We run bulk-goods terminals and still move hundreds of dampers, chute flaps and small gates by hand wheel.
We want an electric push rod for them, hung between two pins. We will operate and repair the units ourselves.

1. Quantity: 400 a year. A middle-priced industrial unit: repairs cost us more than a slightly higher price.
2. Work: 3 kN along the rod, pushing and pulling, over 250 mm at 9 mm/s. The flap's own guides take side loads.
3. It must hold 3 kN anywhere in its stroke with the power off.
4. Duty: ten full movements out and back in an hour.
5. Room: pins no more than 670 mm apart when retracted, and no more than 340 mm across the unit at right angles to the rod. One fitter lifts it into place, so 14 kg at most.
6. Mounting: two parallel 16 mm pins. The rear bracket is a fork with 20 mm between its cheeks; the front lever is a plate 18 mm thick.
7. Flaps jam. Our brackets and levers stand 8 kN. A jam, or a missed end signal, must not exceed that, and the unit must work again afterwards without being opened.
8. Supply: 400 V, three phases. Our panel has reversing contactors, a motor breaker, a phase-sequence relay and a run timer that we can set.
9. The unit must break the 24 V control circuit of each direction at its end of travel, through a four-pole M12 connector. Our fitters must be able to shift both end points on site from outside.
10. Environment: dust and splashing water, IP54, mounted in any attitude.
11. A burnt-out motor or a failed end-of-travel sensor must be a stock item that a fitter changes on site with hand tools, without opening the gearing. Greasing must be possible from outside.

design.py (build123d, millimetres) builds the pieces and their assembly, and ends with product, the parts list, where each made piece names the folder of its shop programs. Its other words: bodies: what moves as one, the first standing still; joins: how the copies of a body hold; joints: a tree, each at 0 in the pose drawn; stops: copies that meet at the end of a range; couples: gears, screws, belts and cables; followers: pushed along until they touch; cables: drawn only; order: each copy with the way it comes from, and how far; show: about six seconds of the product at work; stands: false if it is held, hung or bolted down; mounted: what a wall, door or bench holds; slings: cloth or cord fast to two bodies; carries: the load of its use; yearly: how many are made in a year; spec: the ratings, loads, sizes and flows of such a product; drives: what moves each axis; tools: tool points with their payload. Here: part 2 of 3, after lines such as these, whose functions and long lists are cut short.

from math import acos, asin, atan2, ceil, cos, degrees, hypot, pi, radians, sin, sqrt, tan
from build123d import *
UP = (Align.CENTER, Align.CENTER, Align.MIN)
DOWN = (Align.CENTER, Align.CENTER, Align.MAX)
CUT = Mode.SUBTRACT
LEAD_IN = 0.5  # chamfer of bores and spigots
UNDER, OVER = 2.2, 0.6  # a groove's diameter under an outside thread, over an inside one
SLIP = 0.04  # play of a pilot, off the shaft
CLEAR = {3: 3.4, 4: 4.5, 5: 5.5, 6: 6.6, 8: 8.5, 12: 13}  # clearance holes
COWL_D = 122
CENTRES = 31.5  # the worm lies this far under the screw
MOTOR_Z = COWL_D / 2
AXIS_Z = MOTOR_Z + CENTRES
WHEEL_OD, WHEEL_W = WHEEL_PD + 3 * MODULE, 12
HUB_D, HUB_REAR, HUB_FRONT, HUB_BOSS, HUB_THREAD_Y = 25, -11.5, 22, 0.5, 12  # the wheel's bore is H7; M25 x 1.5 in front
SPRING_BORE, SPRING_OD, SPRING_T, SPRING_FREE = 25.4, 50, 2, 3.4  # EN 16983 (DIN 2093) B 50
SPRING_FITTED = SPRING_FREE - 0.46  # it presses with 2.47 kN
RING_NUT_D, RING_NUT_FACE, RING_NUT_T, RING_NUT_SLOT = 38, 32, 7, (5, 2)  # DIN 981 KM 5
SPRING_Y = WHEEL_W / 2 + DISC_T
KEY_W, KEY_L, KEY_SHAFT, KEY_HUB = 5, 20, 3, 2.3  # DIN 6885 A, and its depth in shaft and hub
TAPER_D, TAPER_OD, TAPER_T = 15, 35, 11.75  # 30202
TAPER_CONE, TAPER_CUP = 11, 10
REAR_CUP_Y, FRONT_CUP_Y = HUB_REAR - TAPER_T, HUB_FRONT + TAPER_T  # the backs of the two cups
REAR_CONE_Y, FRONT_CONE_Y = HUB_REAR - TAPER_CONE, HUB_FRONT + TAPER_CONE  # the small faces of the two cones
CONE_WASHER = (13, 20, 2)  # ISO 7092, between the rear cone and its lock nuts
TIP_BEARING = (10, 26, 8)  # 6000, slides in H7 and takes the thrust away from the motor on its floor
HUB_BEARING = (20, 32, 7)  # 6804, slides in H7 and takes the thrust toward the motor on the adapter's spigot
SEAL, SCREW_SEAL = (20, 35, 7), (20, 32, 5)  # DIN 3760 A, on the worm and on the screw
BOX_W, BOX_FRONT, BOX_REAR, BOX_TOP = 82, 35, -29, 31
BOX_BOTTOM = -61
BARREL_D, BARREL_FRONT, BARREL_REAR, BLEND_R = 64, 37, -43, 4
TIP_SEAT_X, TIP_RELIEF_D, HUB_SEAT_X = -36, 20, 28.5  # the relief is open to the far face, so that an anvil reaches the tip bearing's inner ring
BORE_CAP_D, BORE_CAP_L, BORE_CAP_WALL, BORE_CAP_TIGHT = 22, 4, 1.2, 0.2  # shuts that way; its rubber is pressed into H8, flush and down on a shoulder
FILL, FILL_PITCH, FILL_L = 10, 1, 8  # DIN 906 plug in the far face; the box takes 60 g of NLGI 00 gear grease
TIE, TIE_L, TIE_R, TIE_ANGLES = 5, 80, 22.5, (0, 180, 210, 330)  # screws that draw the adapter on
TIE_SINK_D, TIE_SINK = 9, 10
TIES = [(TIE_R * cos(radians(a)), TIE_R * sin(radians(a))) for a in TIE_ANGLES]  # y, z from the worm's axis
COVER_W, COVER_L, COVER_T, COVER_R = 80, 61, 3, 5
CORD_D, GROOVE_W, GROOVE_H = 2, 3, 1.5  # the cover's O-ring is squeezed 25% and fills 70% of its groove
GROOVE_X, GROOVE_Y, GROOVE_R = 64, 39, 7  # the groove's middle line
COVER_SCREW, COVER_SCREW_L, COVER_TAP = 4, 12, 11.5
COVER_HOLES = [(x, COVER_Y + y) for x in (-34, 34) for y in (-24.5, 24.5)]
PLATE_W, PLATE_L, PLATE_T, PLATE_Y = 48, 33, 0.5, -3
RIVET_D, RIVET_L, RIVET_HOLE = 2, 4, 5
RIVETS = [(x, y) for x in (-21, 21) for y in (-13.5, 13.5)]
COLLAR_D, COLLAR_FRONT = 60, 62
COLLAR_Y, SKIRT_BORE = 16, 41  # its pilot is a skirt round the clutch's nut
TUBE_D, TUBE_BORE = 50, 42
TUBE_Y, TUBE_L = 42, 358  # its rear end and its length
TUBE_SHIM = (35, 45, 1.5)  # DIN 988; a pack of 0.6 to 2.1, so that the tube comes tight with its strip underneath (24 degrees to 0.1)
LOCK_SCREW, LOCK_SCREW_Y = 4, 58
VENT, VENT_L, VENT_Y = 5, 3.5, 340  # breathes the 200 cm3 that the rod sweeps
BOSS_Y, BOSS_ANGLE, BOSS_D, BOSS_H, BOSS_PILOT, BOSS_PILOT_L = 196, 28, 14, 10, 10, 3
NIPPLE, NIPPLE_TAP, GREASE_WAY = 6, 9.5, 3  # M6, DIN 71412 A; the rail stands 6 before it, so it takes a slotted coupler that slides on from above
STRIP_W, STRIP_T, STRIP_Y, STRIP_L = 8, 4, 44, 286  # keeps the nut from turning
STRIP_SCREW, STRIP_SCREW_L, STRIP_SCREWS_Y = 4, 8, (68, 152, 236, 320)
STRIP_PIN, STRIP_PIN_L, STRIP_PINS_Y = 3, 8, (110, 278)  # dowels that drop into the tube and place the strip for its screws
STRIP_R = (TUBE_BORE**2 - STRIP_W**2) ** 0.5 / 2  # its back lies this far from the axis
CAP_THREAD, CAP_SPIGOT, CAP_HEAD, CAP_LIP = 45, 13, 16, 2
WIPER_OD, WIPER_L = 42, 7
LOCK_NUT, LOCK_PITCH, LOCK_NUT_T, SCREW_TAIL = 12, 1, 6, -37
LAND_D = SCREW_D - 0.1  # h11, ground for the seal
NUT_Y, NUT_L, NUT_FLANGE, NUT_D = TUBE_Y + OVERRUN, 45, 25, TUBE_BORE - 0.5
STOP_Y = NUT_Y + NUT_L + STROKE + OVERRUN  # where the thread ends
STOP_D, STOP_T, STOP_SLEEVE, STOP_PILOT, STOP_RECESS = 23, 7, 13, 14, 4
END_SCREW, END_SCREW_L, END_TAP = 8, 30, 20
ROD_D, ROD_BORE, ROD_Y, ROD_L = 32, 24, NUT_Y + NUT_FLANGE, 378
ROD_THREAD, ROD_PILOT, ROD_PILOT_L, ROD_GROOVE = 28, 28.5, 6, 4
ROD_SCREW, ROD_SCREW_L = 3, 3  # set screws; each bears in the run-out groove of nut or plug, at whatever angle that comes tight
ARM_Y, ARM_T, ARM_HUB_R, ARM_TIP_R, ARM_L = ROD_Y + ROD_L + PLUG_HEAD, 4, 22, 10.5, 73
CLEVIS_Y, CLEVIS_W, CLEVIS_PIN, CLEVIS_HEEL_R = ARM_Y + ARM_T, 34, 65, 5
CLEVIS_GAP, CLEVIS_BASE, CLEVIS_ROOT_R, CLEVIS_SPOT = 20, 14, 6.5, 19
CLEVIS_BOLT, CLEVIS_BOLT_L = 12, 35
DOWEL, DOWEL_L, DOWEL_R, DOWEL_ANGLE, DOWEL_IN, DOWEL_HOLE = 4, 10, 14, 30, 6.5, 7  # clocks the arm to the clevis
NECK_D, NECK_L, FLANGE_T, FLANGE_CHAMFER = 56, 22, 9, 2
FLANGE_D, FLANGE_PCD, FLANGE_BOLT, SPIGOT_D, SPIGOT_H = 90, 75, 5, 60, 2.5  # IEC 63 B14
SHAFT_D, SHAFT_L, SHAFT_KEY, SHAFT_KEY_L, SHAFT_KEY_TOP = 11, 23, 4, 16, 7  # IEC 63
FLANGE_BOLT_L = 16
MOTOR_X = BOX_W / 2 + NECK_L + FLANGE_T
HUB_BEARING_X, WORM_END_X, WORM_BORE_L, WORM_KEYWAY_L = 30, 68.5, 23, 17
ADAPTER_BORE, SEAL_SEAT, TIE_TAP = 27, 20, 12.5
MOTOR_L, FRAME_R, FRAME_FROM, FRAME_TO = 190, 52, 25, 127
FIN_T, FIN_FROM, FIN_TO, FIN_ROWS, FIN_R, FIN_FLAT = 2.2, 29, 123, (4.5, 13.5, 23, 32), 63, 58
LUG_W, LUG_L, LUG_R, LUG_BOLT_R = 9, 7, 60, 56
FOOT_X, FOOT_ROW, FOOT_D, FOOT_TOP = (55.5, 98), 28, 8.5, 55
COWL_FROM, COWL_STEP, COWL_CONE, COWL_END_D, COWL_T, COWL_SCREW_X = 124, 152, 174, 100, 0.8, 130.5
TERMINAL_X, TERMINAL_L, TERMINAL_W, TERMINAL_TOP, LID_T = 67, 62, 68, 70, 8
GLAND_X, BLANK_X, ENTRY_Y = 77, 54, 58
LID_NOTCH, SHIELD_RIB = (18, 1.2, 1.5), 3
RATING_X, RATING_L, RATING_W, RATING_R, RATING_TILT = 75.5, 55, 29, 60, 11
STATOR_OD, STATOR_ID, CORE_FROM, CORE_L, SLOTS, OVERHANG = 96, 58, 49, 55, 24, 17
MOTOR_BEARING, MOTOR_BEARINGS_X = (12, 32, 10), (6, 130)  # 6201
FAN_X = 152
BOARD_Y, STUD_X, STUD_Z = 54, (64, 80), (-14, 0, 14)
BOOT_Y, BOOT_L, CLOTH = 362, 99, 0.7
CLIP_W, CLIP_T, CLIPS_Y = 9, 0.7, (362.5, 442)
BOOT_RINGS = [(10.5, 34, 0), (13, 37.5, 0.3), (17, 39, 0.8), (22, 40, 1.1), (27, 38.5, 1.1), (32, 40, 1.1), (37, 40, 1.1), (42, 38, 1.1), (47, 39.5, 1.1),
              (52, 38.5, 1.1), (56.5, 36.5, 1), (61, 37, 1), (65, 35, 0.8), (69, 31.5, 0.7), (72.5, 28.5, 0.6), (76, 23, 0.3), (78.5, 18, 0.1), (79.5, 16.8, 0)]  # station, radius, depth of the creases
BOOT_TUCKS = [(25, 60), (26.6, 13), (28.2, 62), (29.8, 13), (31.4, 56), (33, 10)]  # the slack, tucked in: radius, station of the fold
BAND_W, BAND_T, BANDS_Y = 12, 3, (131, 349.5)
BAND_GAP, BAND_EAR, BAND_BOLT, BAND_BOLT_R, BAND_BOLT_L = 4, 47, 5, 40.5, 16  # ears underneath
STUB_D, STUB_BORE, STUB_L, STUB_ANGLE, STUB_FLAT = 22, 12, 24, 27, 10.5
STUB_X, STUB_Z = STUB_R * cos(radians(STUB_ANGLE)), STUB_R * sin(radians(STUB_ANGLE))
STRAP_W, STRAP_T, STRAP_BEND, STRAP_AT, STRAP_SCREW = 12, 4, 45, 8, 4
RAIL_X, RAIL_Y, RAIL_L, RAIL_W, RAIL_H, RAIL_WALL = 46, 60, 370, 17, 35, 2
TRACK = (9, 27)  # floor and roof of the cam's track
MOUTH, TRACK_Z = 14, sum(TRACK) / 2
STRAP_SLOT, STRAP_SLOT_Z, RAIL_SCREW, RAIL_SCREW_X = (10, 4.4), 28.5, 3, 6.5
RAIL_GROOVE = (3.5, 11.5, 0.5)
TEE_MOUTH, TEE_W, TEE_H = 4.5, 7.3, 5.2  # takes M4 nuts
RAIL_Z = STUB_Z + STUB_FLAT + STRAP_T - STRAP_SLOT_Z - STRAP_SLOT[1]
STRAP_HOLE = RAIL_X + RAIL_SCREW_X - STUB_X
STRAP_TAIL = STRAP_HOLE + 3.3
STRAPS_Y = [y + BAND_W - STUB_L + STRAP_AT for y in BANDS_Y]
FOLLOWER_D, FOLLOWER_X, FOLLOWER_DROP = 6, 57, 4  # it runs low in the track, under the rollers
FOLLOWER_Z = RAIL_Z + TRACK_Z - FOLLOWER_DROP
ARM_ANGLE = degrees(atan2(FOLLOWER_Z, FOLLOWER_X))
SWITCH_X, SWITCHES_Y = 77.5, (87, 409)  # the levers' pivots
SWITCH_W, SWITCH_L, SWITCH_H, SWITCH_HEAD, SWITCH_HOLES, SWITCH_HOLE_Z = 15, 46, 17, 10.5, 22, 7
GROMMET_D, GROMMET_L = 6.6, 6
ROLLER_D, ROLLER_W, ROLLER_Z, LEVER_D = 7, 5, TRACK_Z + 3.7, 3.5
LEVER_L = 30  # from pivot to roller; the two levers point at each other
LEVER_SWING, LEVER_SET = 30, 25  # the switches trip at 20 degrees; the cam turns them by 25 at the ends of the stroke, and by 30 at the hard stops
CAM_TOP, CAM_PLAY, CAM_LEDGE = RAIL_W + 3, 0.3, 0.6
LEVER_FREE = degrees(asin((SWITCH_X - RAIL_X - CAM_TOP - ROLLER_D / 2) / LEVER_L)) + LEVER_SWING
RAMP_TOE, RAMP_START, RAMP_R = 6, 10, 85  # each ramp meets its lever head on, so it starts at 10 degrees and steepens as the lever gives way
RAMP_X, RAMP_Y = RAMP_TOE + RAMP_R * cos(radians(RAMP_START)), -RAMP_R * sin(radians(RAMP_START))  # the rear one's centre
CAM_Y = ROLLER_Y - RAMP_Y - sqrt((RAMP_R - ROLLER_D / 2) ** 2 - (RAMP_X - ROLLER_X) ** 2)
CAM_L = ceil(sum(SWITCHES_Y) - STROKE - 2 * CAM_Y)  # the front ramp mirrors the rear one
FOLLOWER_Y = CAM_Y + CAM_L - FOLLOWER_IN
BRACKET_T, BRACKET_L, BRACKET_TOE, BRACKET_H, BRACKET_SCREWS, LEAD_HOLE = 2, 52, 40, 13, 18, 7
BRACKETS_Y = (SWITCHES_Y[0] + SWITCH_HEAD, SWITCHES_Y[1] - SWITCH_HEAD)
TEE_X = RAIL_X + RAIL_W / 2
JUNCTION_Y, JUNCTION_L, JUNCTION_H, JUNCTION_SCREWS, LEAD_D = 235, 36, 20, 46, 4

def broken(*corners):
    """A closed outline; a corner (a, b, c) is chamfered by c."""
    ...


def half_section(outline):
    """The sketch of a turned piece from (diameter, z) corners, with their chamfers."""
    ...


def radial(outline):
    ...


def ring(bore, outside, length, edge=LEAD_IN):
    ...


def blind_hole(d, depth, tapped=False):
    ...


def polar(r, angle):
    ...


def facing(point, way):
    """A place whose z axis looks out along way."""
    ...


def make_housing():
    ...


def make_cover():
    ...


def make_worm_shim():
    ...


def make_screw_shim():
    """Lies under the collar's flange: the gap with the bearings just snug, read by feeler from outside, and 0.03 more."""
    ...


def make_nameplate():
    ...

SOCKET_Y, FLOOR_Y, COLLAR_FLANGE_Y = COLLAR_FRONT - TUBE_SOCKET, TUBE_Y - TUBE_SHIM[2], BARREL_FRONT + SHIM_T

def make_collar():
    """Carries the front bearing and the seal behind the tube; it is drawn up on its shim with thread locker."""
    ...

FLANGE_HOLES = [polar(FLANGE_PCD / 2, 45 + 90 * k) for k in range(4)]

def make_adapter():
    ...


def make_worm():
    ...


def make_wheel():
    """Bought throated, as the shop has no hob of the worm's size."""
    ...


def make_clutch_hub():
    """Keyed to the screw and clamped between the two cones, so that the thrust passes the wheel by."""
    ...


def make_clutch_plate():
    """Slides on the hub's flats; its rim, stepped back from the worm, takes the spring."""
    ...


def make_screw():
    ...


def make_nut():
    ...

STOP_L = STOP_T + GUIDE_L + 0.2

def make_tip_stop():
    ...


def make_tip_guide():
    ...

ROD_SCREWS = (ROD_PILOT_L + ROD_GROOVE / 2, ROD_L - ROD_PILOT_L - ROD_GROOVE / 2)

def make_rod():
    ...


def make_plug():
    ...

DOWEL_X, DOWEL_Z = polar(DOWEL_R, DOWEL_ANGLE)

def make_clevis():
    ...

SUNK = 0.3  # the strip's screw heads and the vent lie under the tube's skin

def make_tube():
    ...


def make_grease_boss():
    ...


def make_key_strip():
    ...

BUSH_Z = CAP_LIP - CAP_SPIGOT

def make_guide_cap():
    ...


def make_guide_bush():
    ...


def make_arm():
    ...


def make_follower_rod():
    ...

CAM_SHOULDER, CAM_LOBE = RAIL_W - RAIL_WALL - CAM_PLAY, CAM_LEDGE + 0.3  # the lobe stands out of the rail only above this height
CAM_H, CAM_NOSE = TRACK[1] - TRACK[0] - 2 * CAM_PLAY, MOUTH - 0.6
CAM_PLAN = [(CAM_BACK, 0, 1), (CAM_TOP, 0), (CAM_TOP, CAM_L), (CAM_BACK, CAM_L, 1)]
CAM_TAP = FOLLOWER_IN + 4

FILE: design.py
def make_cam():
    """Slides in the rail's track; its two ramps lift the switch rollers by 13, out of the mouth."""
    with BuildPart() as cam:
        with BuildSketch():
            Polygon(*broken(*CAM_PLAN), align=None)
        extrude(amount=CAM_H / 2, both=True)
        for way in (1, -1):
            with Locations((CAM_SHOULDER, 0, way * (CAM_NOSE + CAM_H) / 2)):
                Box(RAIL_W, CAM_L, CAM_H, align=(Align.MIN, Align.MIN, Align.CENTER), mode=CUT)
        with Locations((RAIL_W, 0, CAM_LOBE)):
            Box(RAIL_W, CAM_L, CAM_H, align=(Align.MIN, Align.MIN, Align.MAX), mode=CUT)
        with BuildSketch(Plane.XY.offset(CAM_LEDGE)):
            with Locations((RAMP_X, RAMP_Y), (RAMP_X, CAM_L - RAMP_Y)):
                Circle(RAMP_R)
        extrude(amount=CAM_H, dir=(0, 0, 1), mode=CUT)
        with Locations(facing((FOLLOWER_X - RAIL_X, CAM_L, -FOLLOWER_DROP), (0, 1, 0))):
            add(blind_hole(FOLLOWER_D, CAM_TAP, True), mode=CUT)
    return cam.part


def rail_outline():
    """x outward, z up: nut slot underneath, the cam's track, and above it the slot for the straps."""
    mid, level, lip = RAIL_W / 2, TRACK_Z, RAIL_W - RAIL_WALL
    (slot_w, slot_h), (g0, g1, deep), c = STRAP_SLOT, RAIL_GROOVE, 0.4
    return broken((0, 0, c), (mid - TEE_MOUTH / 2, 0), (mid - TEE_MOUTH / 2, RAIL_WALL), (mid - TEE_W / 2, RAIL_WALL), (mid - TEE_W / 2, RAIL_WALL + TEE_H),
                  (mid + TEE_W / 2, RAIL_WALL + TEE_H), (mid + TEE_W / 2, RAIL_WALL), (mid + TEE_MOUTH / 2, RAIL_WALL), (mid + TEE_MOUTH / 2, 0), (RAIL_W, 0, c),
                  (RAIL_W, level - MOUTH / 2, c), (lip, level - MOUTH / 2), (lip, TRACK[0]), (RAIL_WALL, TRACK[0]), (RAIL_WALL, TRACK[1]), (lip, TRACK[1]),
                  (lip, level + MOUTH / 2), (RAIL_W, level + MOUTH / 2, c), (RAIL_W, RAIL_H, 1), (g1 + deep, RAIL_H), (g1, RAIL_H - deep), (g0, RAIL_H - deep),
                  (g0 - deep, RAIL_H), (0, RAIL_H, c), (0, STRAP_SLOT_Z + slot_h, c), (slot_w, STRAP_SLOT_Z + slot_h), (slot_w, STRAP_SLOT_Z), (0, STRAP_SLOT_Z, c))


def make_rail():
    with BuildPart() as rail:
        with BuildSketch(Plane.XZ):
            Polygon(*rail_outline(), align=None)
        extrude(amount=RAIL_L, dir=(0, 1, 0))
        with Locations(*[(RAIL_SCREW_X, y - RAIL_Y, RAIL_H) for y in STRAPS_Y]):
            Cylinder(CLEAR[RAIL_SCREW] / 2, RAIL_H - TRACK[1] + 1, align=DOWN, mode=CUT)
    return rail.part


BAND_BEND_X = BAND_GAP / 2 + 2 * BAND_T  # centres of the ears' bends, whose inside radius is the thickness
BAND_OPEN = degrees(asin(BAND_BEND_X / (TUBE_D / 2 + 2 * BAND_T)))


def make_band():
    """A rolled strip whose two ears a bolt draws together."""
    r, t = TUBE_D / 2, BAND_T
    bend_y = (r + 2 * t) * cos(radians(BAND_OPEN))
    with BuildPart() as band:
        with BuildSketch():
            with BuildLine():
                for radius, x in ((r, BAND_GAP / 2), (r + t, BAND_GAP / 2 + t)):
                    px, py = polar(radius, 90 - BAND_OPEN)
                    ThreePointArc((px, py), (0, -radius), (-px, py))
                    for side in (1, -1):
                        TangentArc((side * x, bend_y), (side * px, py), tangent=(0, -1))
                        Line((side * x, bend_y), (side * x, BAND_EAR))
                for side in (1, -1):
                    Line((side * BAND_GAP / 2, BAND_EAR), (side * (BAND_GAP / 2 + t), BAND_EAR))
            make_face()
        extrude(amount=BAND_W)
        with Locations(facing((0, BAND_BOLT_R, BAND_W / 2), (1, 0, 0))):
            Cylinder(CLEAR[BAND_BOLT] / 2, 4 * BAND_GAP, mode=CUT)
    return band.part


STUB, STUB_FLAT_L = ring(STUB_BORE, STUB_D, STUB_L), STRAP_AT + STRAP_W / 2 + 0.5
STUB_WAYS = [(0, -1, 0), (*polar(1, -90 - STRAP_BEND), 0)]  # its two flats; the second is tapped


def make_stand_off():
    with BuildPart() as stub:
        revolve(half_section(STUB), Axis.Z)
        for way in STUB_WAYS:
            with Locations(Plane(origin=Vector(way) * STUB_FLAT, x_dir=(0, 0, 1), z_dir=way)):
                Box(2 * STUB_FLAT_L, STUB_D, 2, align=UP, mode=CUT)
        with Locations(facing(Vector(STUB_WAYS[1]) * STUB_FLAT + (0, 0, STRAP_AT), STUB_WAYS[1])):
            Hole(STRAP_SCREW / 2, STUB_FLAT - 2)
    return stub.part


STRAP_KNEE = STUB_FLAT * tan(radians(STRAP_BEND / 2))  # from the stand-off's middle to where its flats would meet


def make_strap():
    """Its origin is the stand-off's axis; the tail goes into the rail's slot."""
    slope = Plane.XY.rotated((0, -STRAP_BEND, 0))
    out, along = Vector(slope.z_dir.X, slope.z_dir.Z), Vector(slope.x_dir.X, slope.x_dir.Z)
    inner, outer = STUB_FLAT, STUB_FLAT + STRAP_T
    with BuildPart() as strap:
        with BuildSketch(Plane.XZ) as side:
            knees = [(-r * tan(radians(STRAP_BEND / 2)), r) for r in (inner, outer)]
            Polygon((STRAP_TAIL, inner), (STRAP_TAIL, outer), knees[1], tuple(out * outer)[:2], tuple(out * inner)[:2], knees[0], align=None)
            for knee, r in zip(knees, (STRAP_T, 2 * STRAP_T)):
                fillet(side.vertices().sort_by_distance(knee)[0], r)
        extrude(amount=STRAP_W / 2, both=True)
        with Locations(slope.offset(inner)):
            Cylinder(STRAP_W / 2, STRAP_T, arc_size=180, rotation=(0, 0, 90), align=None)
            Cylinder(CLEAR[STRAP_SCREW] / 2, 3 * STRAP_T, mode=CUT)
        with Locations((STRAP_HOLE, 0, outer)):
            Hole(RAIL_SCREW / 2, STRAP_T)
    return strap.part


BRACKET_HEEL, BRACKET_WALL = RAIL_X + 1 - SWITCH_X, SWITCH_W / 2


def make_bracket():
    """Its origin lies under the middle of the switch."""
    t = BRACKET_T
    with BuildPart() as bracket:
        with BuildSketch(Plane.XZ) as side:
            Polygon((BRACKET_HEEL, -t), (BRACKET_WALL + t, -t), (BRACKET_WALL + t, BRACKET_H), (BRACKET_WALL, BRACKET_H), (BRACKET_WALL, 0), (BRACKET_HEEL, 0), align=None)
            for corner, r in (((BRACKET_WALL, 0), t), ((BRACKET_WALL + t, -t), 2 * t)):
                fillet(side.vertices().sort_by_distance(corner)[0], r)
        extrude(amount=BRACKET_L / 2, both=True)
        with BuildSketch():
            Polygon(*bracket_plan(2 * BRACKET_WALL), align=None)
            Circle(LEAD_HOLE / 2, mode=CUT)
            with Locations((TEE_X - SWITCH_X, 0)):
                with GridLocations(0, BRACKET_SCREWS, 1, 2):
                    Circle(CLEAR[4] / 2, mode=CUT)
        extrude(amount=2 * BRACKET_H, both=True, mode=Mode.INTERSECT)
        with Locations(*[facing((BRACKET_WALL + t, y * SWITCH_HOLES / 2, SWITCH_HOLE_Z), (1, 0, 0)) for y in (-1, 1)]):
            Hole(CLEAR[3] / 2, t)
    return bracket.part


def bracket_plan(end):
    half = [(BRACKET_HEEL, BRACKET_TOE / 2 - 2), (BRACKET_HEEL + 2, BRACKET_TOE / 2), (BRACKET_HEEL + RAIL_W, BRACKET_TOE / 2), (-4, BRACKET_L / 2), (end, BRACKET_L / 2)]
    return [(x, -y) for x, y in half] + half[::-1]


# ---- Bought: the motor, along +x from its flange face
def across(x):
    return Plane.YZ.offset(x)


def about_x(outline):
    return half_section(outline).rotate(Axis.Y, 90)


def lugs(x, hole=4):
    """The section of the four lugs that take the shields' bolts."""
    with BuildSketch(across(x), mode=Mode.PRIVATE) as sketch:
        with PolarLocations((FRAME_R - 2 + LUG_R) / 2, 4):
            Rectangle(LUG_R - FRAME_R + 2, LUG_W)
        Circle(LUG_R, mode=Mode.INTERSECT)
        if hole:
            with PolarLocations(LUG_BOLT_R, 4):
                Circle(hole / 2, mode=CUT)
    return sketch.sketch


RATING = Location((RATING_X, 0, 0), (-RATING_TILT, 0, 0)) * Pos(0, 0, RATING_R)
RATING_RIVETS = [Pos(side * (RATING_L / 2 - 1.5), 2, 0) for side in (-1, 1)]
LID_SCREWS = [(TERMINAL_X + a * (TERMINAL_L / 2 - 3), b * (TERMINAL_W / 2 - 4)) for a in (-1, 1) for b in (-1, 1)]
EARTH_AT = (80, 44.5, TERMINAL_W / 2 + 3)


def terminal_plan(y, inset=0.0):
    with BuildSketch(Plane.XZ.offset(-y), mode=Mode.PRIVATE) as plan:
        with Locations((TERMINAL_X, 0)):
            Rectangle(TERMINAL_L - 2 * inset, TERMINAL_W - 2 * inset)
        chamfer(plan.vertices(), 9)
    return plan.sketch


def make_motor_frame():
    with BuildPart() as frame:
        with BuildSketch(across(FIN_FROM)):
            for turn in (0, 90):
                with Locations(*[Rot(0, 0, turn) * Pos(side * row, 0) for row in FIN_ROWS for side in (-1, 1)]):
                    Rectangle(FIN_T, 2 * FIN_FLAT)
            Circle(FIN_R, mode=Mode.INTERSECT)
            Circle(FRAME_R - 1, mode=CUT)
        extrude(amount=FIN_TO - FIN_FROM)
        revolve(about_x([(0, FIN_FROM), (2 * FRAME_R, FIN_FROM), (2 * FIN_R + 1, FIN_FROM + 8), (2 * FIN_R + 1, FIN_TO), (0, FIN_TO)]), Axis.X, mode=Mode.INTERSECT)
        with BuildSketch(across(FRAME_FROM)):
            Circle(FRAME_R)
        extrude(amount=FRAME_TO - FRAME_FROM)
        for x in (FRAME_FROM, FRAME_TO - LUG_L):
            extrude(lugs(x), LUG_L)
        for turn in (0, 90, 180):  # bosses for feet, and the ribs between them, on three sides
            with Locations(Rot(turn, 0, 0)):
                with Locations(*[(x, side * FOOT_ROW, FOOT_TOP) for x in FOOT_X for side in (-1, 1)]):
                    Cylinder(FOOT_D / 2, 16, align=DOWN)
                    Cylinder(1.7, 6, align=DOWN, mode=CUT)
                with Locations(*[(sum(FOOT_X) / 2, side * FIN_ROWS[2], FOOT_TOP - 1) for side in (-1, 1)]):
                    Box(3, FIN_ROWS[3] - FIN_ROWS[1], 16, align=DOWN)
                with Locations((43.5, 0, LUG_R - 1), (108, 0, LUG_R - 1)):
                    Box(7, LUG_W - 1, 10, align=DOWN)
        with Locations(RATING):
            Box(RATING_L + 1, RATING_W + 1, 5, align=UP, mode=CUT)
        with Locations(*[RATING * at for at in RATING_RIVETS]):
            Cylinder(3, 10, align=DOWN)
            Cylinder(RIVET_D / 2, RIVET_HOLE, align=DOWN, mode=CUT)
        extrude(terminal_plan(TERMINAL_TOP), TERMINAL_TOP - 30)
        with Locations(*[facing((x, TERMINAL_TOP, z), (0, 1, 0)) for x, z in LID_SCREWS]):
            Cylinder(4, TERMINAL_TOP - 34, align=DOWN)
            Cylinder(2, 10, align=DOWN, mode=CUT)
        with Locations((TERMINAL_X, 41, 0)):
            Box(TERMINAL_L - 16, 6, TERMINAL_W + 3)  # the box's foot
        with Locations(EARTH_AT):
            Box(8, 10, 6, align=DOWN)
            Cylinder(1.5, 5, align=DOWN, mode=CUT)
        with Locations((BLANK_X, ENTRY_Y, TERMINAL_W / 2)):  # the blank entry
            Cylinder(8.5, 5)
            Cylinder(6.3, 3, align=UP, mode=CUT)
        with Locations((GLAND_X, ENTRY_Y, TERMINAL_W / 2)):
            Cylinder(8, 8, mode=CUT)
        extrude(terminal_plan(TERMINAL_TOP, 3), TERMINAL_TOP - BOARD_Y + 4, mode=CUT)
        with Locations((sum(STUD_X) / 2, BOARD_Y - 3, 0)):
            Box(24, 6, 24)  # seat of the terminal board
        with Locations((CORE_FROM - 4.5, FRAME_R - 5, 0)):
            Box(8, 14, 42, mode=CUT)  # window for the winding's leads
        with BuildSketch(across(FRAME_FROM)):
            Circle(STATOR_OD / 2)
        extrude(amount=FRAME_TO - FRAME_FROM, mode=CUT)
    return frame.part


def make_motor_front_shield():
    bore, seat, width = MOTOR_BEARING
    x, lug = MOTOR_BEARINGS_X[0], FRAME_FROM - LUG_L
    with BuildPart() as shield:
        with BuildSketch():
            with BuildLine():
                bell = ThreePointArc((2, FLANGE_D / 2), (FRAME_FROM / 2, FRAME_R - 2.2), (FRAME_FROM, FRAME_R))
                inside = [(STATOR_OD, FRAME_FROM), (STATOR_OD, FRAME_FROM + 3), (90, FRAME_FROM + 3), (88, 14), (64, 14), (60, x), (seat + 10, x), (seat + 8, x + width + 2),
                          (seat, x + width + 2), (seat, x), (seat - 6, x), (seat - 6, x - 2), (bore + 1, x - 2), (bore + 1, -SPIGOT_H), (SPIGOT_D - 0.02, -SPIGOT_H, LEAD_IN),
                          (SPIGOT_D - 0.02, 0), (FLANGE_D, 0)]
                Polyline(bell @ 1, *[(along, r) for r, along in radial(inside)], bell @ 0)
            make_face()
        revolve(axis=Axis.X)
        for turn in range(0, 360, 90):  # a rib runs up to each lug
            with BuildSketch(Plane.XY.rotated((turn, 0, 0))):
                Polygon((2, FLANGE_D / 2 - 1), (lug - 4, FLANGE_D / 2), (lug - 4, FRAME_R), (6, FLANGE_D / 2 + 4), align=None)
            extrude(amount=SHIELD_RIB / 2, both=True)
        extrude(lugs(lug), LUG_L)
        with Locations(*[facing((0, y, z), (-1, 0, 0)) for y, z in FLANGE_HOLES]):
            Cylinder(FLANGE_BOLT / 2, 11, align=DOWN, mode=CUT)
    return shield.part


def make_motor_rear_shield():
    bore, seat, width = MOTOR_BEARING
    x = MOTOR_BEARINGS_X[1]
    with BuildPart() as shield:
        revolve(about_x([(90, FRAME_TO - 3), (STATOR_OD, FRAME_TO - 3), (STATOR_OD, FRAME_TO), (2 * FRAME_R, FRAME_TO), (2 * FRAME_R, FRAME_TO + LUG_L), (88, x + width + 3),
                         (bore + 1, x + width + 5), (bore + 1, x + width + 2), (seat - 6, x + width + 2), (seat - 6, x + width), (seat, x + width), (seat, x - 2),
                         (seat + 8, x - 2), (seat + 10, x + width), (84, x + width - 1), (90, FRAME_TO + 5)]), Axis.X)
        extrude(lugs(FRAME_TO), LUG_L)
    return shield.part


def stator_slots(clear):
    with BuildSketch(across(CORE_FROM), mode=Mode.PRIVATE) as slots:
        with PolarLocations(STATOR_ID / 2 + 6.5, SLOTS):
            SlotOverall(10 - clear, 4.6 - clear)
    return slots.sketch


def make_motor_stator():
    with BuildPart() as stator:
        with BuildSketch(across(CORE_FROM)):
            Circle(STATOR_OD / 2)
            Circle(STATOR_ID / 2, mode=CUT)
        extrude(amount=CORE_L)
        extrude(stator_slots(0), CORE_L, mode=CUT)
    return stator.part


def make_motor_winding():
    with BuildPart() as winding:
        extrude(stator_slots(0.3), CORE_L)
        for x in (CORE_FROM - OVERHANG, CORE_FROM + CORE_L):
            revolve(about_x([(STATOR_ID + 2, x, 1), (STATOR_OD - 10, x, 2), (STATOR_OD - 10, x + OVERHANG, 2), (STATOR_ID + 2, x + OVERHANG, 1)]), Axis.X)
    return winding.part


def make_motor_rotor():
    bore, _, width = MOTOR_BEARING
    d, front, rear, end = STATOR_ID - 0.6, MOTOR_BEARINGS_X[0] + width, MOTOR_BEARINGS_X[1], CORE_FROM + CORE_L
    with BuildPart() as rotor:
        revolve(about_x([(0, -SHAFT_L), (SHAFT_D - 0.02, -SHAFT_L, LEAD_IN), (SHAFT_D - 0.02, 0), (bore, 0), (bore, front), (16, front), (16, CORE_FROM), (38, CORE_FROM),
                         (40, CORE_FROM - 8), (d - 3, CORE_FROM - 8), (d - 2, CORE_FROM), (d, CORE_FROM), (d, end), (d - 2, end), (d - 3, end + 8), (40, end + 8), (38, end),
                         (16, end), (16, rear), (bore, rear), (bore, FAN_X + 22, LEAD_IN), (0, FAN_X + 22)]), Axis.X)
        with BuildSketch(Plane.XY.offset(-SHAFT_KEY_TOP)):
            with Locations((-SHAFT_L / 2 - 0.5, 0)):
                SlotOverall(SHAFT_KEY_L, SHAFT_KEY - 0.02)
        extrude(amount=SHAFT_KEY)
    return rotor.part


def make_motor_fan():
    with BuildPart() as fan:
        revolve(about_x([(MOTOR_BEARING[0], FAN_X), (96, FAN_X - 3), (96, FAN_X - 1), (22, FAN_X + 4), (20, FAN_X + 20), (MOTOR_BEARING[0], FAN_X + 20)]), Axis.X)
        with BuildSketch(across(FAN_X + 1)):
            with PolarLocations(28, 9):
                Rectangle(39, 1.8)
        extrude(amount=21)
        with BuildSketch(across(FAN_X - 1.5)):
            with PolarLocations(40, 9):
                Rectangle(15, 1.8)
        extrude(amount=2.5)
    return fan.part


def make_motor_cowl():
    outside = [(COWL_D, COWL_FROM), (COWL_D, COWL_STEP - 1), (COWL_D - 3, COWL_STEP + 0.5), (COWL_D - 3, COWL_CONE), (COWL_END_D, MOTOR_L), (0, MOTOR_L)]
    inside = [(max(d - 2 * COWL_T - 0.2 * (k > 0), 0), x - COWL_T * (k > 3) - 0.3 * (0 < k < 4)) for k, (d, x) in enumerate(outside)]
    with BuildPart() as cowl:
        revolve(about_x(outside + inside[::-1]), Axis.X)
        with BuildSketch(across(MOTOR_L)):  # the grille
            with Locations(*[(9 * a, 9 * b) for a in range(-4, 5) for b in range(-4, 5) if 1 < hypot(a, b) < 4.5]):
                Rectangle(7, 7)
        extrude(amount=-2, mode=CUT)
    return cowl.part


def make_motor_lid():
    with BuildPart() as lid:
        with BuildSketch(Plane.XZ.offset(-TERMINAL_TOP)):
            with Locations((TERMINAL_X, 0)):
                RectangleRounded(TERMINAL_L + 5, TERMINAL_W + 4, 4)
        extrude(amount=-LID_T)
        fillet(lid.edges().group_by(Axis.Y)[-1], 1.5)
        loft([terminal_plan(TERMINAL_TOP + LID_T, 2), terminal_plan(TERMINAL_TOP + LID_T + 4, 7)])
        extrude(terminal_plan(TERMINAL_TOP + LID_T - 1, 3), LID_T - 1, mode=CUT)
        with Locations(*[facing((x, TERMINAL_TOP + LID_T, z), (0, 1, 0)) for x, z in LID_SCREWS]):
            CounterBoreHole(2, 3.6, 2, LID_T)
        with Locations((TERMINAL_X, TERMINAL_TOP, TERMINAL_W / 2 + 2)):  # a notch to prise it off
            Box(*LID_NOTCH, align=(Align.CENTER, Align.MIN, Align.MAX), mode=CUT)
    return lid.part


def make_motor_board():
    with BuildPart() as board:
        with BuildSketch(Plane.XZ.offset(-BOARD_Y)):
            with Locations((sum(STUD_X) / 2, 0)):
                RectangleRounded(30, 42, 3)
        extrude(amount=-6)
    return board.part


def make_motor_studs():
    """Six M4 studs with their nuts; the row toward the flange is linked in star."""
    with BuildPart() as studs:
        with Locations(*[facing((x, BOARD_Y + 6, z), (0, 1, 0)) for x in STUD_X for z in STUD_Z]):
            Cylinder(2, 12, align=UP)
            Cylinder(3.8, 4, align=UP)
        with Locations((STUD_X[0], BOARD_Y + 10.5, 0)):
            Box(7, 1, STUD_Z[2] - STUD_Z[0] + 7)
    return studs.part


def make_motor_gland():
    """M16 x 1.5."""
    with BuildPart() as gland:
        revolve(half_section([(8, -5), (16, -5), (16, 0), (14, 0), (14, 15), (16, 15), (15, 18), (11, 20), (8, 20)]), Axis.Z)
        for z, height in ((0, 3.5), (6, 9)):
            with BuildSketch(Plane.XY.offset(z)):
                RegularPolygon(8.7, 6, major_radius=False)
                Circle(4, mode=CUT)
            extrude(amount=height)
    return gland.part


def make_motor_rating_plate():
    with BuildPart() as plate:
        with BuildSketch():
            RectangleRounded(RATING_L, RATING_W, 1)
            with Locations(*RATING_RIVETS):
                Circle(RIVET_D / 2, mode=CUT)
        extrude(amount=PLATE_T)
    return plate.part


def make_motor_screws():
    """The screws and rivets that come with the motor: shields, cowl, lid, earth and rating plate."""
    with BuildPart() as screws:
        for x, way in ((FRAME_FROM - LUG_L, -1), (FRAME_TO + LUG_L, 1)):
            with Locations(*[facing((x, *polar(LUG_BOLT_R, 90 * k)), (way, 0, 0)) for k in range(4)]):
                add(make_hexagon_bolt(4, 2 * LUG_L + 3, flats=6.5))
        with Locations(*[facing((COWL_SCREW_X, *polar(COWL_D / 2, angle)), (0, *polar(1, angle))) for angle in (0, 90, 225)]):
            add(make_pan_screw(3, 0))
        with Locations(*[facing((x, TERMINAL_TOP + LID_T - 2, z), (0, 1, 0)) for x, z in LID_SCREWS]):
            add(make_pan_screw(4, 14, head=7))
        with Locations(EARTH_AT):
            add(make_pan_screw(3, 4))
        with Locations(*[RATING * at * Pos(0, 0, PLATE_T) for at in RATING_RIVETS]):
            add(make_rivet())
    return screws.part


# ---- Bought: bearings, seals, boot, switches
def make_ball_ring(bearing, outer):
    bore, outside, width = bearing
    between = bore + 0.32 * (outside - bore)
    with BuildPart() as part:
        revolve(half_section([(between + 0.1, 0), (outside, 0, 0.3), (outside, width, 0.3), (between + 0.1, width)] if outer else
                             [(bore, 0, 0.3), (between, 0), (between, width), (bore, width, 0.3)]), Axis.Z)
    return part.part


TAPER_RACE, TAPER_LEAN, TAPER_APEX, TAPER_S, TAPER_ROLLERS = 13.13, 11.07, -58, 65.1, 14  # 30202


def make_taper_cup():
    slope = tan(radians(TAPER_RACE))
    with BuildPart() as cup:
        Cylinder(TAPER_OD / 2, TAPER_CUP, align=UP)
        fillet(cup.edges().filter_by(GeomType.CIRCLE).sort_by(Axis.Z)[0], 0.6)
        Cone(0.04 - TAPER_APEX * slope, 0.04 + (TAPER_CUP - TAPER_APEX) * slope, TAPER_CUP, align=UP, mode=CUT)
    return cup.part


def make_taper_cone():
    half = radians(TAPER_RACE - TAPER_LEAN)
    slope, long, face = tan(radians(TAPER_LEAN) - half), 0.68 * TAPER_CONE, TAPER_T - TAPER_CONE
    low, high = TAPER_T - 0.87 * TAPER_CONE, TAPER_T - 0.19 * TAPER_CONE
    d0, d1 = (2 * (z - TAPER_APEX) * slope + 0.1 for z in (low, high))
    with BuildPart() as cone:
        revolve(half_section([(TAPER_D, face, 0.4), (d0 + 1.1, face), (d0 + 1.1, low), (d0, low), (d1, high), (d1 + 3.3, high), (d1 + 3.3, TAPER_T), (TAPER_D, TAPER_T, 0.4)]), Axis.Z)
        with Locations(*[Rot(0, 0, 360 * k / TAPER_ROLLERS) * Pos(0, 0, TAPER_APEX) * Rot(0, TAPER_LEAN, 0) * Pos(0, 0, TAPER_S) for k in range(TAPER_ROLLERS)]):
            Cone((TAPER_S - long / 2) * tan(half), (TAPER_S + long / 2) * tan(half), long)
    return cone.part


def make_washer(bore, outside, thick):
    with BuildPart() as washer:
        Cylinder(outside / 2, thick, align=UP)
        Hole(bore / 2)
    return washer.part


def make_disc_spring():
    """As fitted; the outer edge stands on z = 0."""
    with BuildPart() as spring:
        revolve(half_section([(SPRING_OD, 0), (SPRING_OD, SPRING_T), (SPRING_BORE, SPRING_FITTED), (SPRING_BORE, SPRING_FITTED - SPRING_T)]), Axis.Z)
    return spring.part


def make_ring_nut():
    with BuildPart() as nut:
        revolve(half_section([(HUB_D, 0), (RING_NUT_FACE, 0), (RING_NUT_D, 1.7), (RING_NUT_D, RING_NUT_T, 0.3), (HUB_D, RING_NUT_T)]), Axis.Z)
        with PolarLocations(RING_NUT_D / 2, 4):
            Box(2 * RING_NUT_SLOT[1], RING_NUT_SLOT[0], RING_NUT_T, align=UP, mode=CUT)
    return nut.part


def make_fill_plug():
    with BuildPart() as plug:
        revolve(half_section([(0, -FILL_L), (FILL, -FILL_L, 0.6), (FILL, 0, 0.6), (0, 0)]), Axis.Z)  # its taper of 1:16 is left out
        with BuildSketch():
            RegularPolygon(FILL / 4, 6, major_radius=False)
        extrude(amount=-FILL_L / 2, mode=CUT)
    return plug.part


def make_bore_cap():
    """A rubber-covered steel cup, before it is squeezed; the air side lies on z = 0."""
    with BuildPart() as cap:  # the cup and its rubber skin are drawn as one solid
        Cylinder((BORE_CAP_D + BORE_CAP_TIGHT) / 2, BORE_CAP_L, align=UP)
        chamfer(cap.edges().filter_by(GeomType.CIRCLE), LEAD_IN)
        with Locations((0, 0, BORE_CAP_WALL)):
            Cylinder(BORE_CAP_D / 2 - BORE_CAP_WALL, BORE_CAP_L, align=UP, mode=CUT)
    return cap.part


def make_cover_seal():
    """The O-ring as it lies in its groove, before it is squeezed."""
    with BuildPart() as seal:
        with BuildSketch(mode=Mode.PRIVATE) as line:
            RectangleRounded(GROOVE_X, GROOVE_Y, GROOVE_R)
        with BuildSketch(Plane.XZ):
            with Locations((GROOVE_X / 2, 0)):
                Circle(CORD_D / 2)
        sweep(path=line.sketch.face().outer_wire())
    return seal.part


def make_vent():
    with BuildPart() as vent:
        revolve(half_section([*shank(VENT, VENT_L), (0, 0)]), Axis.Z)
        Box(VENT - 1.5, 0.8, 1.2, align=DOWN, mode=CUT)
    return vent.part


def make_lip_seal(bore, outside, width):
    """The air side lies on z = 0."""
    r, h, w = bore / 2, (outside - bore) / 2, width
    case = [(0.9, 0), (1, 0.1), (1, 0.9), (0.9, 1), (0.76, 1), (0.72, 0.95), (0.72, 0.28)]
    lip = [(0.3, 0.28), (0.25, 0.42), (0.36, 0.56), (0.36, 0.88), (0.3, 0.95), (0.23, 0.95), (0, 0.72), (0.205, 0.28), (0.22, 0)]
    with BuildPart() as seal:
        with BuildSketch(Plane.XZ):
            Polygon(*[(r + a * h, b * w) for a, b in case], *[(r + a * w, b * w) for a, b in lip], align=None)
        revolve(axis=Axis.Z)
    return seal.part

def boot_bag(inset):
    """The boot's outer layer as it lies bunched, creased all round."""
    rings = []
    for z, r, crease in BOOT_RINGS:
        wave = lambda a: crease * (1.2 * sin(3 * a + 0.3 * z) + 0.8 * sin(5 * a - 0.25 * z + 1))
        points = [(*polar(r - inset * (1.3 + (60 < z < 79) * 0.7 if 11 < z < 79 else 1) + wave(radians(a)), a), z) for a in range(0, 360, 15)]
        rings.append(Wire([Edge.make_spline([Vector(p) for p in points], periodic=True, parameters=list(range(25)))]))
    return Solid.make_loft(rings)


def make_boot():
    """Coated cloth, sewn as a sleeve 370 long between its cuffs; it breathes through its seam."""
    t, neck = CLOTH, BOOT_RINGS[-1][0]
    inner, outer = [(BOOT_TUCKS[0][0], 0)], [(BOOT_TUCKS[0][0] + t, 0)]
    for k, (r, z) in enumerate(BOOT_TUCKS[:-1]):
        after, odd = BOOT_TUCKS[k + 1][0], k % 2
        inner += [(r + t * odd, z + t), (after + t * (1 - odd), z + t)]
        outer += [(r + t * (1 - odd), z), (after + t * odd, z)]
    r, z = BOOT_TUCKS[-1]
    hem = BOOT_TUCKS[1][0]  # the outer layer closes over the tucks
    inner += [(r + t, z + 1), (r + 1.5, z + 1), (r + 1.5, z)]
    outer += [(r, z + t), (hem, z + t), (hem, z)]
    with BuildPart() as boot:
        add(boot_bag(0))
        add(boot_bag(t), mode=CUT)
        with BuildSketch(Plane.XZ):
            Polygon(*inner, *outer[::-1], align=None)
            d = ROD_D / 2 - SLIP / 2
            Polygon((d, neck - 0.3), (d + t, neck - 0.3), (d + t, BOOT_L - 9), (d + 3 + t, BOOT_L - 3), (d + 3 + t, BOOT_L), (d + 3, BOOT_L), (d + 3, BOOT_L - 3), (d, BOOT_L - 9), align=None)
        revolve(axis=Axis.Z)
    return boot.part


def make_hose_clip(d):
    """DIN 3017 worm-drive clip, drawn up on d; its screw housing lies on +x."""
    r = d / 2
    with BuildPart() as clip:
        Cylinder(r + CLIP_T, CLIP_W, align=UP)
        with Locations(facing((r + 4, 0, CLIP_W / 2), (0, 1, 0))):
            Cylinder(3.8, 14)
        with Locations((r + 1, 0, 0)):
            Box(5, 13, CLIP_W, align=UP)
        with BuildSketch(Plane(origin=(r + 4, 7, CLIP_W / 2), z_dir=(0, 1, 0))):
            RegularPolygon(3.5, 6, major_radius=False)
        extrude(amount=5)
        Cylinder(r, CLIP_W, align=UP, mode=CUT)
    return clip.part


def make_nipple():
    with BuildPart() as nipple:
        revolve(half_section([(2.5, -5.5), (NIPPLE, -5.5, 0.6), (NIPPLE, 3), (4.9, 4.4), (4.9, 5.8), (6.5, 6.8), (6.5, 7.9), (3.2, 10.5), (0, 10.5), (0, 3), (2.5, 3)]), Axis.Z)
        with BuildSketch():
            RegularPolygon(3.5, 6, major_radius=False)
            Circle(1.25, mode=CUT)
        extrude(amount=3)
    return nipple.part


def make_switch_body():
    """Its origin lies under its middle; the lever's shaft stands toward -y."""
    with BuildPart() as body:
        Box(SWITCH_W, SWITCH_L, SWITCH_H, align=UP)
        fillet(body.edges().filter_by(Axis.Y), 2.2)
        with Locations(*[facing((0, y * SWITCH_HOLES / 2, SWITCH_HOLE_Z), (1, 0, 0)) for y in (-1, 1)]):
            Cylinder(1.6, SWITCH_W, mode=CUT)
        with Locations((0, -SWITCH_HEAD, SWITCH_H)):
            Cylinder(2.55, 4.2, align=DOWN, mode=CUT)
        with Locations(*[facing((0, y * SWITCH_L / 2, SWITCH_HOLE_Z), (0, y, 0)) for y in (-1, 1)]):
            Cylinder(4, 1.5, align=DOWN, mode=CUT)
        Cylinder(GROMMET_D / 2, GROMMET_L / 2, align=UP, mode=CUT)
    return body.part


def make_switch_grommet():
    """Grips the lead where it leaves the switch, underneath."""
    with BuildPart() as grommet:
        Cylinder(GROMMET_D / 2, GROMMET_L)
        Hole(LEAD_D / 2 + 0.1)
    return grommet.part


def make_switch_cap():
    with BuildPart() as cap:
        revolve(half_section([(0, -1.5), (8, -1.5), (8, 0), (13, 0), (12.5, 2), (7, 9), (0, 9)]), Axis.Z)
    return cap.part


LEVER_Z = ROLLER_Z - SWITCH_H
HEAD_PIN_D, HEAD_PIN_L = 2, 10.5
HEAD_PIN = facing((*polar(2.5, 160), 6.5), (*polar(1, 160), 0))


def make_switch_head():
    with BuildPart() as head:
        revolve(half_section([(0, -4), (5, -4), (5, 0.1), (12, 0.1), (12, 8.5, 1.8), (0, 8.5)]), Axis.Z)
        with Locations(facing((0, 0, LEVER_Z), (0, 1, 0))):
            Cylinder(LEVER_D / 2, 8, align=UP, mode=CUT)
        with Locations(HEAD_PIN):
            Cylinder(HEAD_PIN_D / 2, HEAD_PIN_L, align=UP, mode=CUT)
    return head.part


def make_switch_lever():
    with BuildPart() as lever:
        with Locations(facing((0, 0, LEVER_Z), (0, 1, 0))):
            Cylinder(LEVER_D / 2, LEVER_L, align=UP)
        with Locations((0, LEVER_L, LEVER_Z)):
            Cylinder(ROLLER_D / 2, ROLLER_W)
    return lever.part


JUNCTION_ENTRY = 14


def make_junction():
    """Hangs under the rail: a lead enters each end, and the M12 plug, A-coded, points down."""
    with BuildPart() as box:
        Box(RAIL_W - 1, JUNCTION_L, JUNCTION_H, align=DOWN)
        fillet(box.edges().filter_by(Axis.Z), 2)
        with BuildSketch():
            SlotCenterToCenter(JUNCTION_SCREWS, 10, rotation=90)
            with GridLocations(0, JUNCTION_SCREWS, 1, 2):
                Circle(CLEAR[4] / 2, mode=CUT)
        extrude(amount=-BRACKET_T)
        with Locations(*[facing((0, y * JUNCTION_L / 2, -JUNCTION_ENTRY), (0, y, 0)) for y in (-1, 1)]):
            Cylinder(LEAD_D / 2 + 0.1, 6, align=DOWN, mode=CUT)
        with Locations((0, 0, -JUNCTION_H - 11)):
            Cylinder(6, 11, align=UP)
            Cylinder(4.3, 9, align=UP, mode=CUT)
            with PolarLocations(2.5, 4, 45):
                Cylinder(0.5, 9.5, align=UP)
            with Locations((4.1, 0, 0)):
                Box(1, 1.2, 9.5, align=UP)
    return box.part


# ---- Bought: fasteners
def shank(d, length):
    return [(0, -length), (d, -length, min(0.12 * d, 0.6)), (d, 0)] if length else [(0, 0)]


def make_cap_screw(d, length):
    """ISO 4762."""
    head, key = {4: (7, 3), 5: (8.5, 4), 8: (13, 6), 12: (18, 10)}[d]
    with BuildPart() as screw:
        revolve(half_section([*shank(d, length), (head, 0), (head, d, d / 10), (0, d)]), Axis.Z)
        with BuildSketch(Plane.XY.offset(d)):
            RegularPolygon(key / 2, 6, major_radius=False)
        extrude(amount=-0.55 * d, mode=CUT)
    return screw.part


def make_hexagon_bolt(d, length, flats=8):
    """ISO 4017."""
    with BuildPart() as bolt:
        revolve(half_section([*shank(d, length), (0, 0)]), Axis.Z)
        with BuildSketch():
            RegularPolygon(flats / 2, 6, major_radius=False)
        extrude(amount=0.7 * d)
    return bolt.part


def make_pan_screw(d, length, head=None):
    """ISO 7045."""
    across_head, high = {3: (5.6, 2.4), 4: (8, 3.1)}[d]
    head = head or across_head
    with BuildPart() as screw:
        revolve(half_section([*shank(d, length), (head, 0), (head, 0.45 * high), (0.85 * head, 0.8 * high), (0.6 * head, high), (0, high)]), Axis.Z)
        with BuildSketch(Plane.XY.offset(high)):
            Rectangle(d, d / 5)
            Rectangle(d / 5, d)
        extrude(amount=-0.6 * high, mode=CUT)
    return screw.part


def make_countersunk_screw(d, length):
    """ISO 10642."""
    with BuildPart() as screw:
        revolve(half_section([(0, -length), (d, -length, 0.4), (d, -0.62 * d), (2.24 * d, 0), (0, 0)]), Axis.Z)
        with BuildSketch():
            RegularPolygon(1.25, 6, major_radius=False)
        extrude(amount=-0.44 * d, mode=CUT)
    return screw.part


def make_set_screw(d, length):
    """ISO 4026."""
    with BuildPart() as screw:
        revolve(half_section([*shank(d, length), (0, 0)]), Axis.Z)
        with BuildSketch():
            RegularPolygon(d / 4, 6, major_radius=False)
        extrude(amount=-0.58 * d, mode=CUT)
    return screw.part


def make_hexagon_nut(d, flats, high):
    """ISO 4032 and 4035."""
    with BuildPart() as nut:
        with BuildSketch():
            RegularPolygon(flats / 2, 6, major_radius=False)
        extrude(amount=high)
        corner = flats / cos(pi / 6) + 0.02
        revolve(half_section([(d, 0), (corner, 0, (corner - flats) / 2 - 0.05), (corner, high, (corner - flats) / 2 - 0.05), (d, high)]), Axis.Z, mode=Mode.INTERSECT)
    return nut.part


def make_dowel(d, length):
    """ISO 2338."""
    with BuildPart() as pin:
        Cylinder(d / 2, length, align=UP)
        chamfer(pin.edges().filter_by(GeomType.CIRCLE), d / 10)
    return pin.part


def make_rivet():
    """ISO 8746, a grooved drive pin with a round head."""
    with BuildPart() as rivet:
        revolve(half_section([*shank(RIVET_D, RIVET_L), (3.7, 0), (3.4, 0.6), (2, 1.2), (0, 1.3)]), Axis.Z)
    return rivet.part


def make_key():
    with BuildPart() as key:
        with BuildSketch():
            SlotOverall(KEY_L, KEY_W)
        extrude(amount=KEY_W)
        chamfer(key.faces().sort_by(Axis.Z)[0].edges() + key.faces().sort_by(Axis.Z)[-1].edges(), 0.3)
    return key.part


# ---- Places
def on_axis(y, x=0.0, z=0.0):
    """Along the rod: the piece's z looks forward and its y down."""
    return Location((x, y, AXIS_Z + z), (-90, 0, 0))


def on_worm(x):
    """Along the motor: the piece's z looks toward the fan and its x down."""
    return Location((x, 0, MOTOR_Z), (0, 90, 0))


def at(x, y, z, way=(0, 0, 1)):
    """From the screw's axis."""
    return facing((x, y, AXIS_Z + z), way)


def flat(x, y, z, turn=0.0):
    return Location((x, y, AXIS_Z + z), (0, 0, turn))


BACK = Rot(0, 180, 0)
MOTOR = Pos(MOTOR_X, 0, MOTOR_Z)
CAP_Y = TUBE_Y + TUBE_L
BOSS_OUT = (cos(radians(BOSS_ANGLE)), 0, sin(radians(BOSS_ANGLE)))
STRAP_OUT = (-sin(radians(STRAP_BEND)), 0, cos(radians(STRAP_BEND)))
TEE_SCREWS_Y = [y + side * span / 2 for y, span in ((BRACKETS_Y[0], BRACKET_SCREWS), (JUNCTION_Y, JUNCTION_SCREWS), (BRACKETS_Y[1], BRACKET_SCREWS)) for side in (-1, 1)]
SWITCH_SCREWS_Y = [y + side * SWITCH_HOLES / 2 for y in BRACKETS_Y for side in (-1, 1)]
LEVERS = [flat(SWITCH_X, y, RAIL_Z + SWITCH_H, turn) for y, turn in zip(SWITCHES_Y, (LEVER_FREE - LEVER_SET, 180 - LEVER_FREE))]
M3_NUT, M4_NUT, M5_NUT, M6_NUT = (3, 5.5, 2.4), (4, 7, 3.2), (5, 8, 4.7), (6, 10, 5.2)

if __name__ == "__main__":
    cup, cone, rivet = make_taper_cup(), make_taper_cone(), make_rivet()
    tapers = (on_axis(REAR_CUP_Y), on_axis(FRONT_CUP_Y) * BACK)
    band, stand_off, strap, bracket = make_band(), make_stand_off(), make_strap(), make_bracket()
    switch_body, switch_grommet, switch_head = make_switch_body(), make_switch_grommet(), make_switch_head()
    motor_bearings = [MOTOR * Location((x, 0, 0), (0, 90, 0)) for x in MOTOR_BEARINGS_X]
    ear = BAND_GAP / 2 + BAND_T
    assembly = Compound(children=[
        flat(0, 0, 0) * make_housing(),  # Housing-1
        flat(0, 0, BOX_BOTTOM + GROOVE_H / 2) * make_cover_seal(),  # Cover seal-1
        flat(0, 0, BOX_BOTTOM - COVER_T) * make_cover(),  # Cover-1
        *[at(x, y, BOX_BOTTOM - COVER_T, (0, 0, -1)) * make_cap_screw(COVER_SCREW, COVER_SCREW_L) for x, y in COVER_HOLES],  # Cover screw
        at(-BOX_W / 2, 0, 0, (-1, 0, 0)) * make_fill_plug(),  # Fill plug-1
        on_worm(-BOX_W / 2) * make_bore_cap(),  # Bore cap-1
        flat(0, PLATE_Y, BOX_TOP) * make_nameplate(),  # Nameplate-1
        *[flat(x, PLATE_Y + y, BOX_TOP + PLATE_T) * rivet for x, y in RIVETS],  # Rivet
        on_axis(COLLAR_Y) * make_collar(),  # Collar-1
        on_axis(BARREL_FRONT) * make_screw_shim(),  # Screw shim-1
        on_axis(FLOOR_Y) * BACK * make_lip_seal(LAND_D, *SCREW_SEAL[1:]),  # Screw seal-1
        *[place * cup for place in tapers],  # Taper cup
        *[place * cone for place in tapers],  # Taper cone
        on_axis(0) * make_screw(),  # Lead screw-1
        on_axis(0) * make_wheel(),  # Worm wheel-1
        on_axis(0) * make_clutch_hub(),  # Clutch hub-1
        on_axis(WHEEL_W / 2) * make_clutch_plate(),  # Clutch plate-1
        on_axis(SPRING_Y) * make_disc_spring(),  # Clutch spring-1
        on_axis(SPRING_Y + SPRING_FITTED) * make_ring_nut(),  # Clutch nut-1
        Plane(origin=(TAPER_D / 2 - KEY_SHAFT, 0, AXIS_Z), x_dir=(0, 1, 0), z_dir=(1, 0, 0)).location * make_key(),  # Wheel key-1
        on_axis(REAR_CONE_Y - CONE_WASHER[2]) * make_washer(*CONE_WASHER),  # Cone washer-1
        *[on_axis(REAR_CONE_Y - CONE_WASHER[2] - k * LOCK_NUT_T) * make_hexagon_nut(LOCK_NUT, 18, LOCK_NUT_T) for k in (1, 2)],  # Lock nut
        on_axis(STOP_Y) * make_tip_stop(),  # Tip stop-1
        on_axis(STOP_Y + STOP_T) * make_tip_guide(),  # Tip guide-1
        on_axis(STOP_Y + STOP_L) * make_washer(8.4, 16, 1.6),  # End washer-1
        on_axis(STOP_Y + STOP_L + 1.6) * make_cap_screw(END_SCREW, END_SCREW_L),  # End screw-1
        on_worm(0) * make_worm(),  # Worm-1
        on_worm(TIP_SEAT_X) * make_ball_ring(TIP_BEARING, True),  # Tip bearing outer-1
        on_worm(TIP_SEAT_X) * make_ball_ring(TIP_BEARING, False),  # Tip bearing inner-1
        on_worm(HUB_BEARING_X) * make_ball_ring(HUB_BEARING, True),  # Hub bearing outer-1
        on_worm(HUB_BEARING_X) * make_ball_ring(HUB_BEARING, False),  # Hub bearing inner-1
        on_worm(HUB_BEARING_X + HUB_BEARING[2]) * make_worm_shim(),  # Worm shim-1
        on_worm(BOX_W / 2) * make_adapter(),  # Motor adapter-1
        on_worm(BOX_W / 2 + SEAL_SEAT + SEAL[2]) * BACK * make_lip_seal(*SEAL),  # Worm seal-1
        *[at(TIE_SINK - BOX_W / 2, y, z - CENTRES, (-1, 0, 0)) * make_cap_screw(TIE, TIE_L) for y, z in TIES],  # Tie screw
        *[at(MOTOR_X - FLANGE_T, y, z - CENTRES, (-1, 0, 0)) * make_hexagon_bolt(FLANGE_BOLT, FLANGE_BOLT_L) for y, z in FLANGE_HOLES],  # Flange bolt
        MOTOR * make_motor_frame(),  # Motor frame-1
        MOTOR * make_motor_front_shield(),  # Motor front shield-1
        MOTOR * make_motor_rear_shield(),  # Motor rear shield-1
        MOTOR * make_motor_stator(),  # Motor stator-1
        MOTOR * make_motor_winding(),  # Motor winding-1
        MOTOR * make_motor_rotor(),  # Motor rotor-1
        *[place * make_ball_ring(MOTOR_BEARING, True) for place in motor_bearings],  # Motor bearing outer
        *[place * make_ball_ring(MOTOR_BEARING, False) for place in motor_bearings],  # Motor bearing inner
        MOTOR * make_motor_fan(),  # Motor fan-1
        MOTOR * make_motor_cowl(),  # Motor cowl-1
        MOTOR * make_motor_lid(),  # Motor terminal lid-1
        MOTOR * make_motor_board(),  # Motor terminal board-1
        MOTOR * make_motor_studs(),  # Motor terminals-1
        MOTOR * Pos(GLAND_X, ENTRY_Y, TERMINAL_W / 2) * make_motor_gland(),  # Motor gland-1
        MOTOR * RATING * make_motor_rating_plate(),  # Motor rating plate-1
        MOTOR * make_motor_screws(),  # Motor screws-1
        on_axis(FLOOR_Y) * make_washer(*TUBE_SHIM),  # Tube shim-1
        on_axis(TUBE_Y) * make_tube(),  # Outer tube-1
        at(0, LOCK_SCREW_Y, -COLLAR_D / 2, (0, 0, -1)) * make_set_screw(LOCK_SCREW, (COLLAR_D - TUBE_D) / 2),  # Tube set screw-1
        on_axis(STRIP_Y, z=-STRIP_R) * make_key_strip(),  # Key strip-1
        *[at(0, y, SUNK - TUBE_D / 2, (0, 0, -1)) * make_countersunk_screw(STRIP_SCREW, STRIP_SCREW_L) for y in STRIP_SCREWS_Y],  # Strip screw
        *[at(0, y, STRIP_T - STRIP_R, (0, 0, -1)) * make_dowel(STRIP_PIN, STRIP_PIN_L) for y in STRIP_PINS_Y],  # Strip dowel
        at(0, VENT_Y, SUNK - TUBE_D / 2, (0, 0, -1)) * make_vent(),  # Vent plug-1
        at(0, BOSS_Y, 0, BOSS_OUT) * Pos(0, 0, TUBE_D / 2) * make_grease_boss(),  # Grease boss-1
        at(0, BOSS_Y, 0, BOSS_OUT) * Pos(0, 0, TUBE_D / 2 + BOSS_H) * make_nipple(),  # Grease nipple-1
        on_axis(CAP_Y) * make_guide_cap(),  # Guide cap-1
        on_axis(CAP_Y + BUSH_Z) * make_guide_bush(),  # Guide bush-1
        on_axis(CAP_Y + CAP_HEAD - WIPER_L) * make_lip_seal(ROD_D - SLIP, WIPER_OD, WIPER_L),  # Wiper-1
        on_axis(NUT_Y) * make_nut(),  # Travelling nut-1
        on_axis(ROD_Y) * make_rod(),  # Push rod-1
        on_axis(ARM_Y) * BACK * make_plug(),  # Rod plug-1
        *[flat(0, ROD_Y + z, (ROD_THREAD - UNDER) / 2 + ROD_SCREW_L) * make_set_screw(ROD_SCREW, ROD_SCREW_L) for z in ROD_SCREWS],  # Rod set screw
        on_axis(CLEVIS_Y + DOWEL_IN - DOWEL_L, DOWEL_X, DOWEL_Z) * make_dowel(DOWEL, DOWEL_L),  # Clevis dowel-1
        on_axis(ARM_Y) * Rot(0, 0, -ARM_ANGLE) * make_arm(),  # Follower arm-1
        flat(0, CLEVIS_Y, 0) * make_clevis(),  # Clevis-1
        on_axis(CLEVIS_Y + CLEVIS_BASE) * make_cap_screw(CLEVIS_BOLT, CLEVIS_BOLT_L),  # Clevis bolt-1
        on_axis(BOOT_Y) * make_boot(),  # Boot-1
        on_axis(CLIPS_Y[0]) * Rot(0, 0, -125) * make_hose_clip(TUBE_D + 2 * CLOTH),  # Large clip-1
        on_axis(CLIPS_Y[1]) * Rot(0, 0, -35) * make_hose_clip(ROD_D - SLIP + 2 * CLOTH),  # Small clip-1
        *[on_axis(y) * band for y in BANDS_Y],  # Band clamp
        *[at(ear, y + BAND_W / 2, -BAND_BOLT_R, (1, 0, 0)) * make_cap_screw(BAND_BOLT, BAND_BOLT_L) for y in BANDS_Y],  # Band bolt
        *[at(-ear, y + BAND_W / 2, -BAND_BOLT_R, (-1, 0, 0)) * make_hexagon_nut(*M5_NUT) for y in BANDS_Y],  # Band nut
        *[on_axis(y + BAND_W - STUB_L, STUB_X, STUB_Z) * stand_off for y in BANDS_Y],  # Stand-off
        *[flat(STUB_X, y, STUB_Z) * strap for y in STRAPS_Y],  # Rail strap
        *[at(STUB_X, y, STUB_Z, STRAP_OUT) * Pos(0, 0, STUB_FLAT + STRAP_T) * make_pan_screw(STRAP_SCREW, 8) for y in STRAPS_Y],  # Strap screw
        flat(RAIL_X, RAIL_Y, RAIL_Z) * make_rail(),  # Rail-1
        *[flat(RAIL_X + RAIL_SCREW_X, y, RAIL_Z + RAIL_H - RAIL_GROOVE[2]) * make_pan_screw(RAIL_SCREW, 6) for y in STRAPS_Y],  # Rail screw
        flat(RAIL_X, CAM_Y, RAIL_Z + TRACK_Z) * make_cam(),  # Cam slider-1
        on_axis(FOLLOWER_Y, FOLLOWER_X, FOLLOWER_Z) * make_follower_rod(),  # Follower rod-1
        *[on_axis(y, FOLLOWER_X, FOLLOWER_Z) * make_hexagon_nut(*M6_NUT) for y in (ARM_Y - M6_NUT[2], CLEVIS_Y)],  # Follower nut
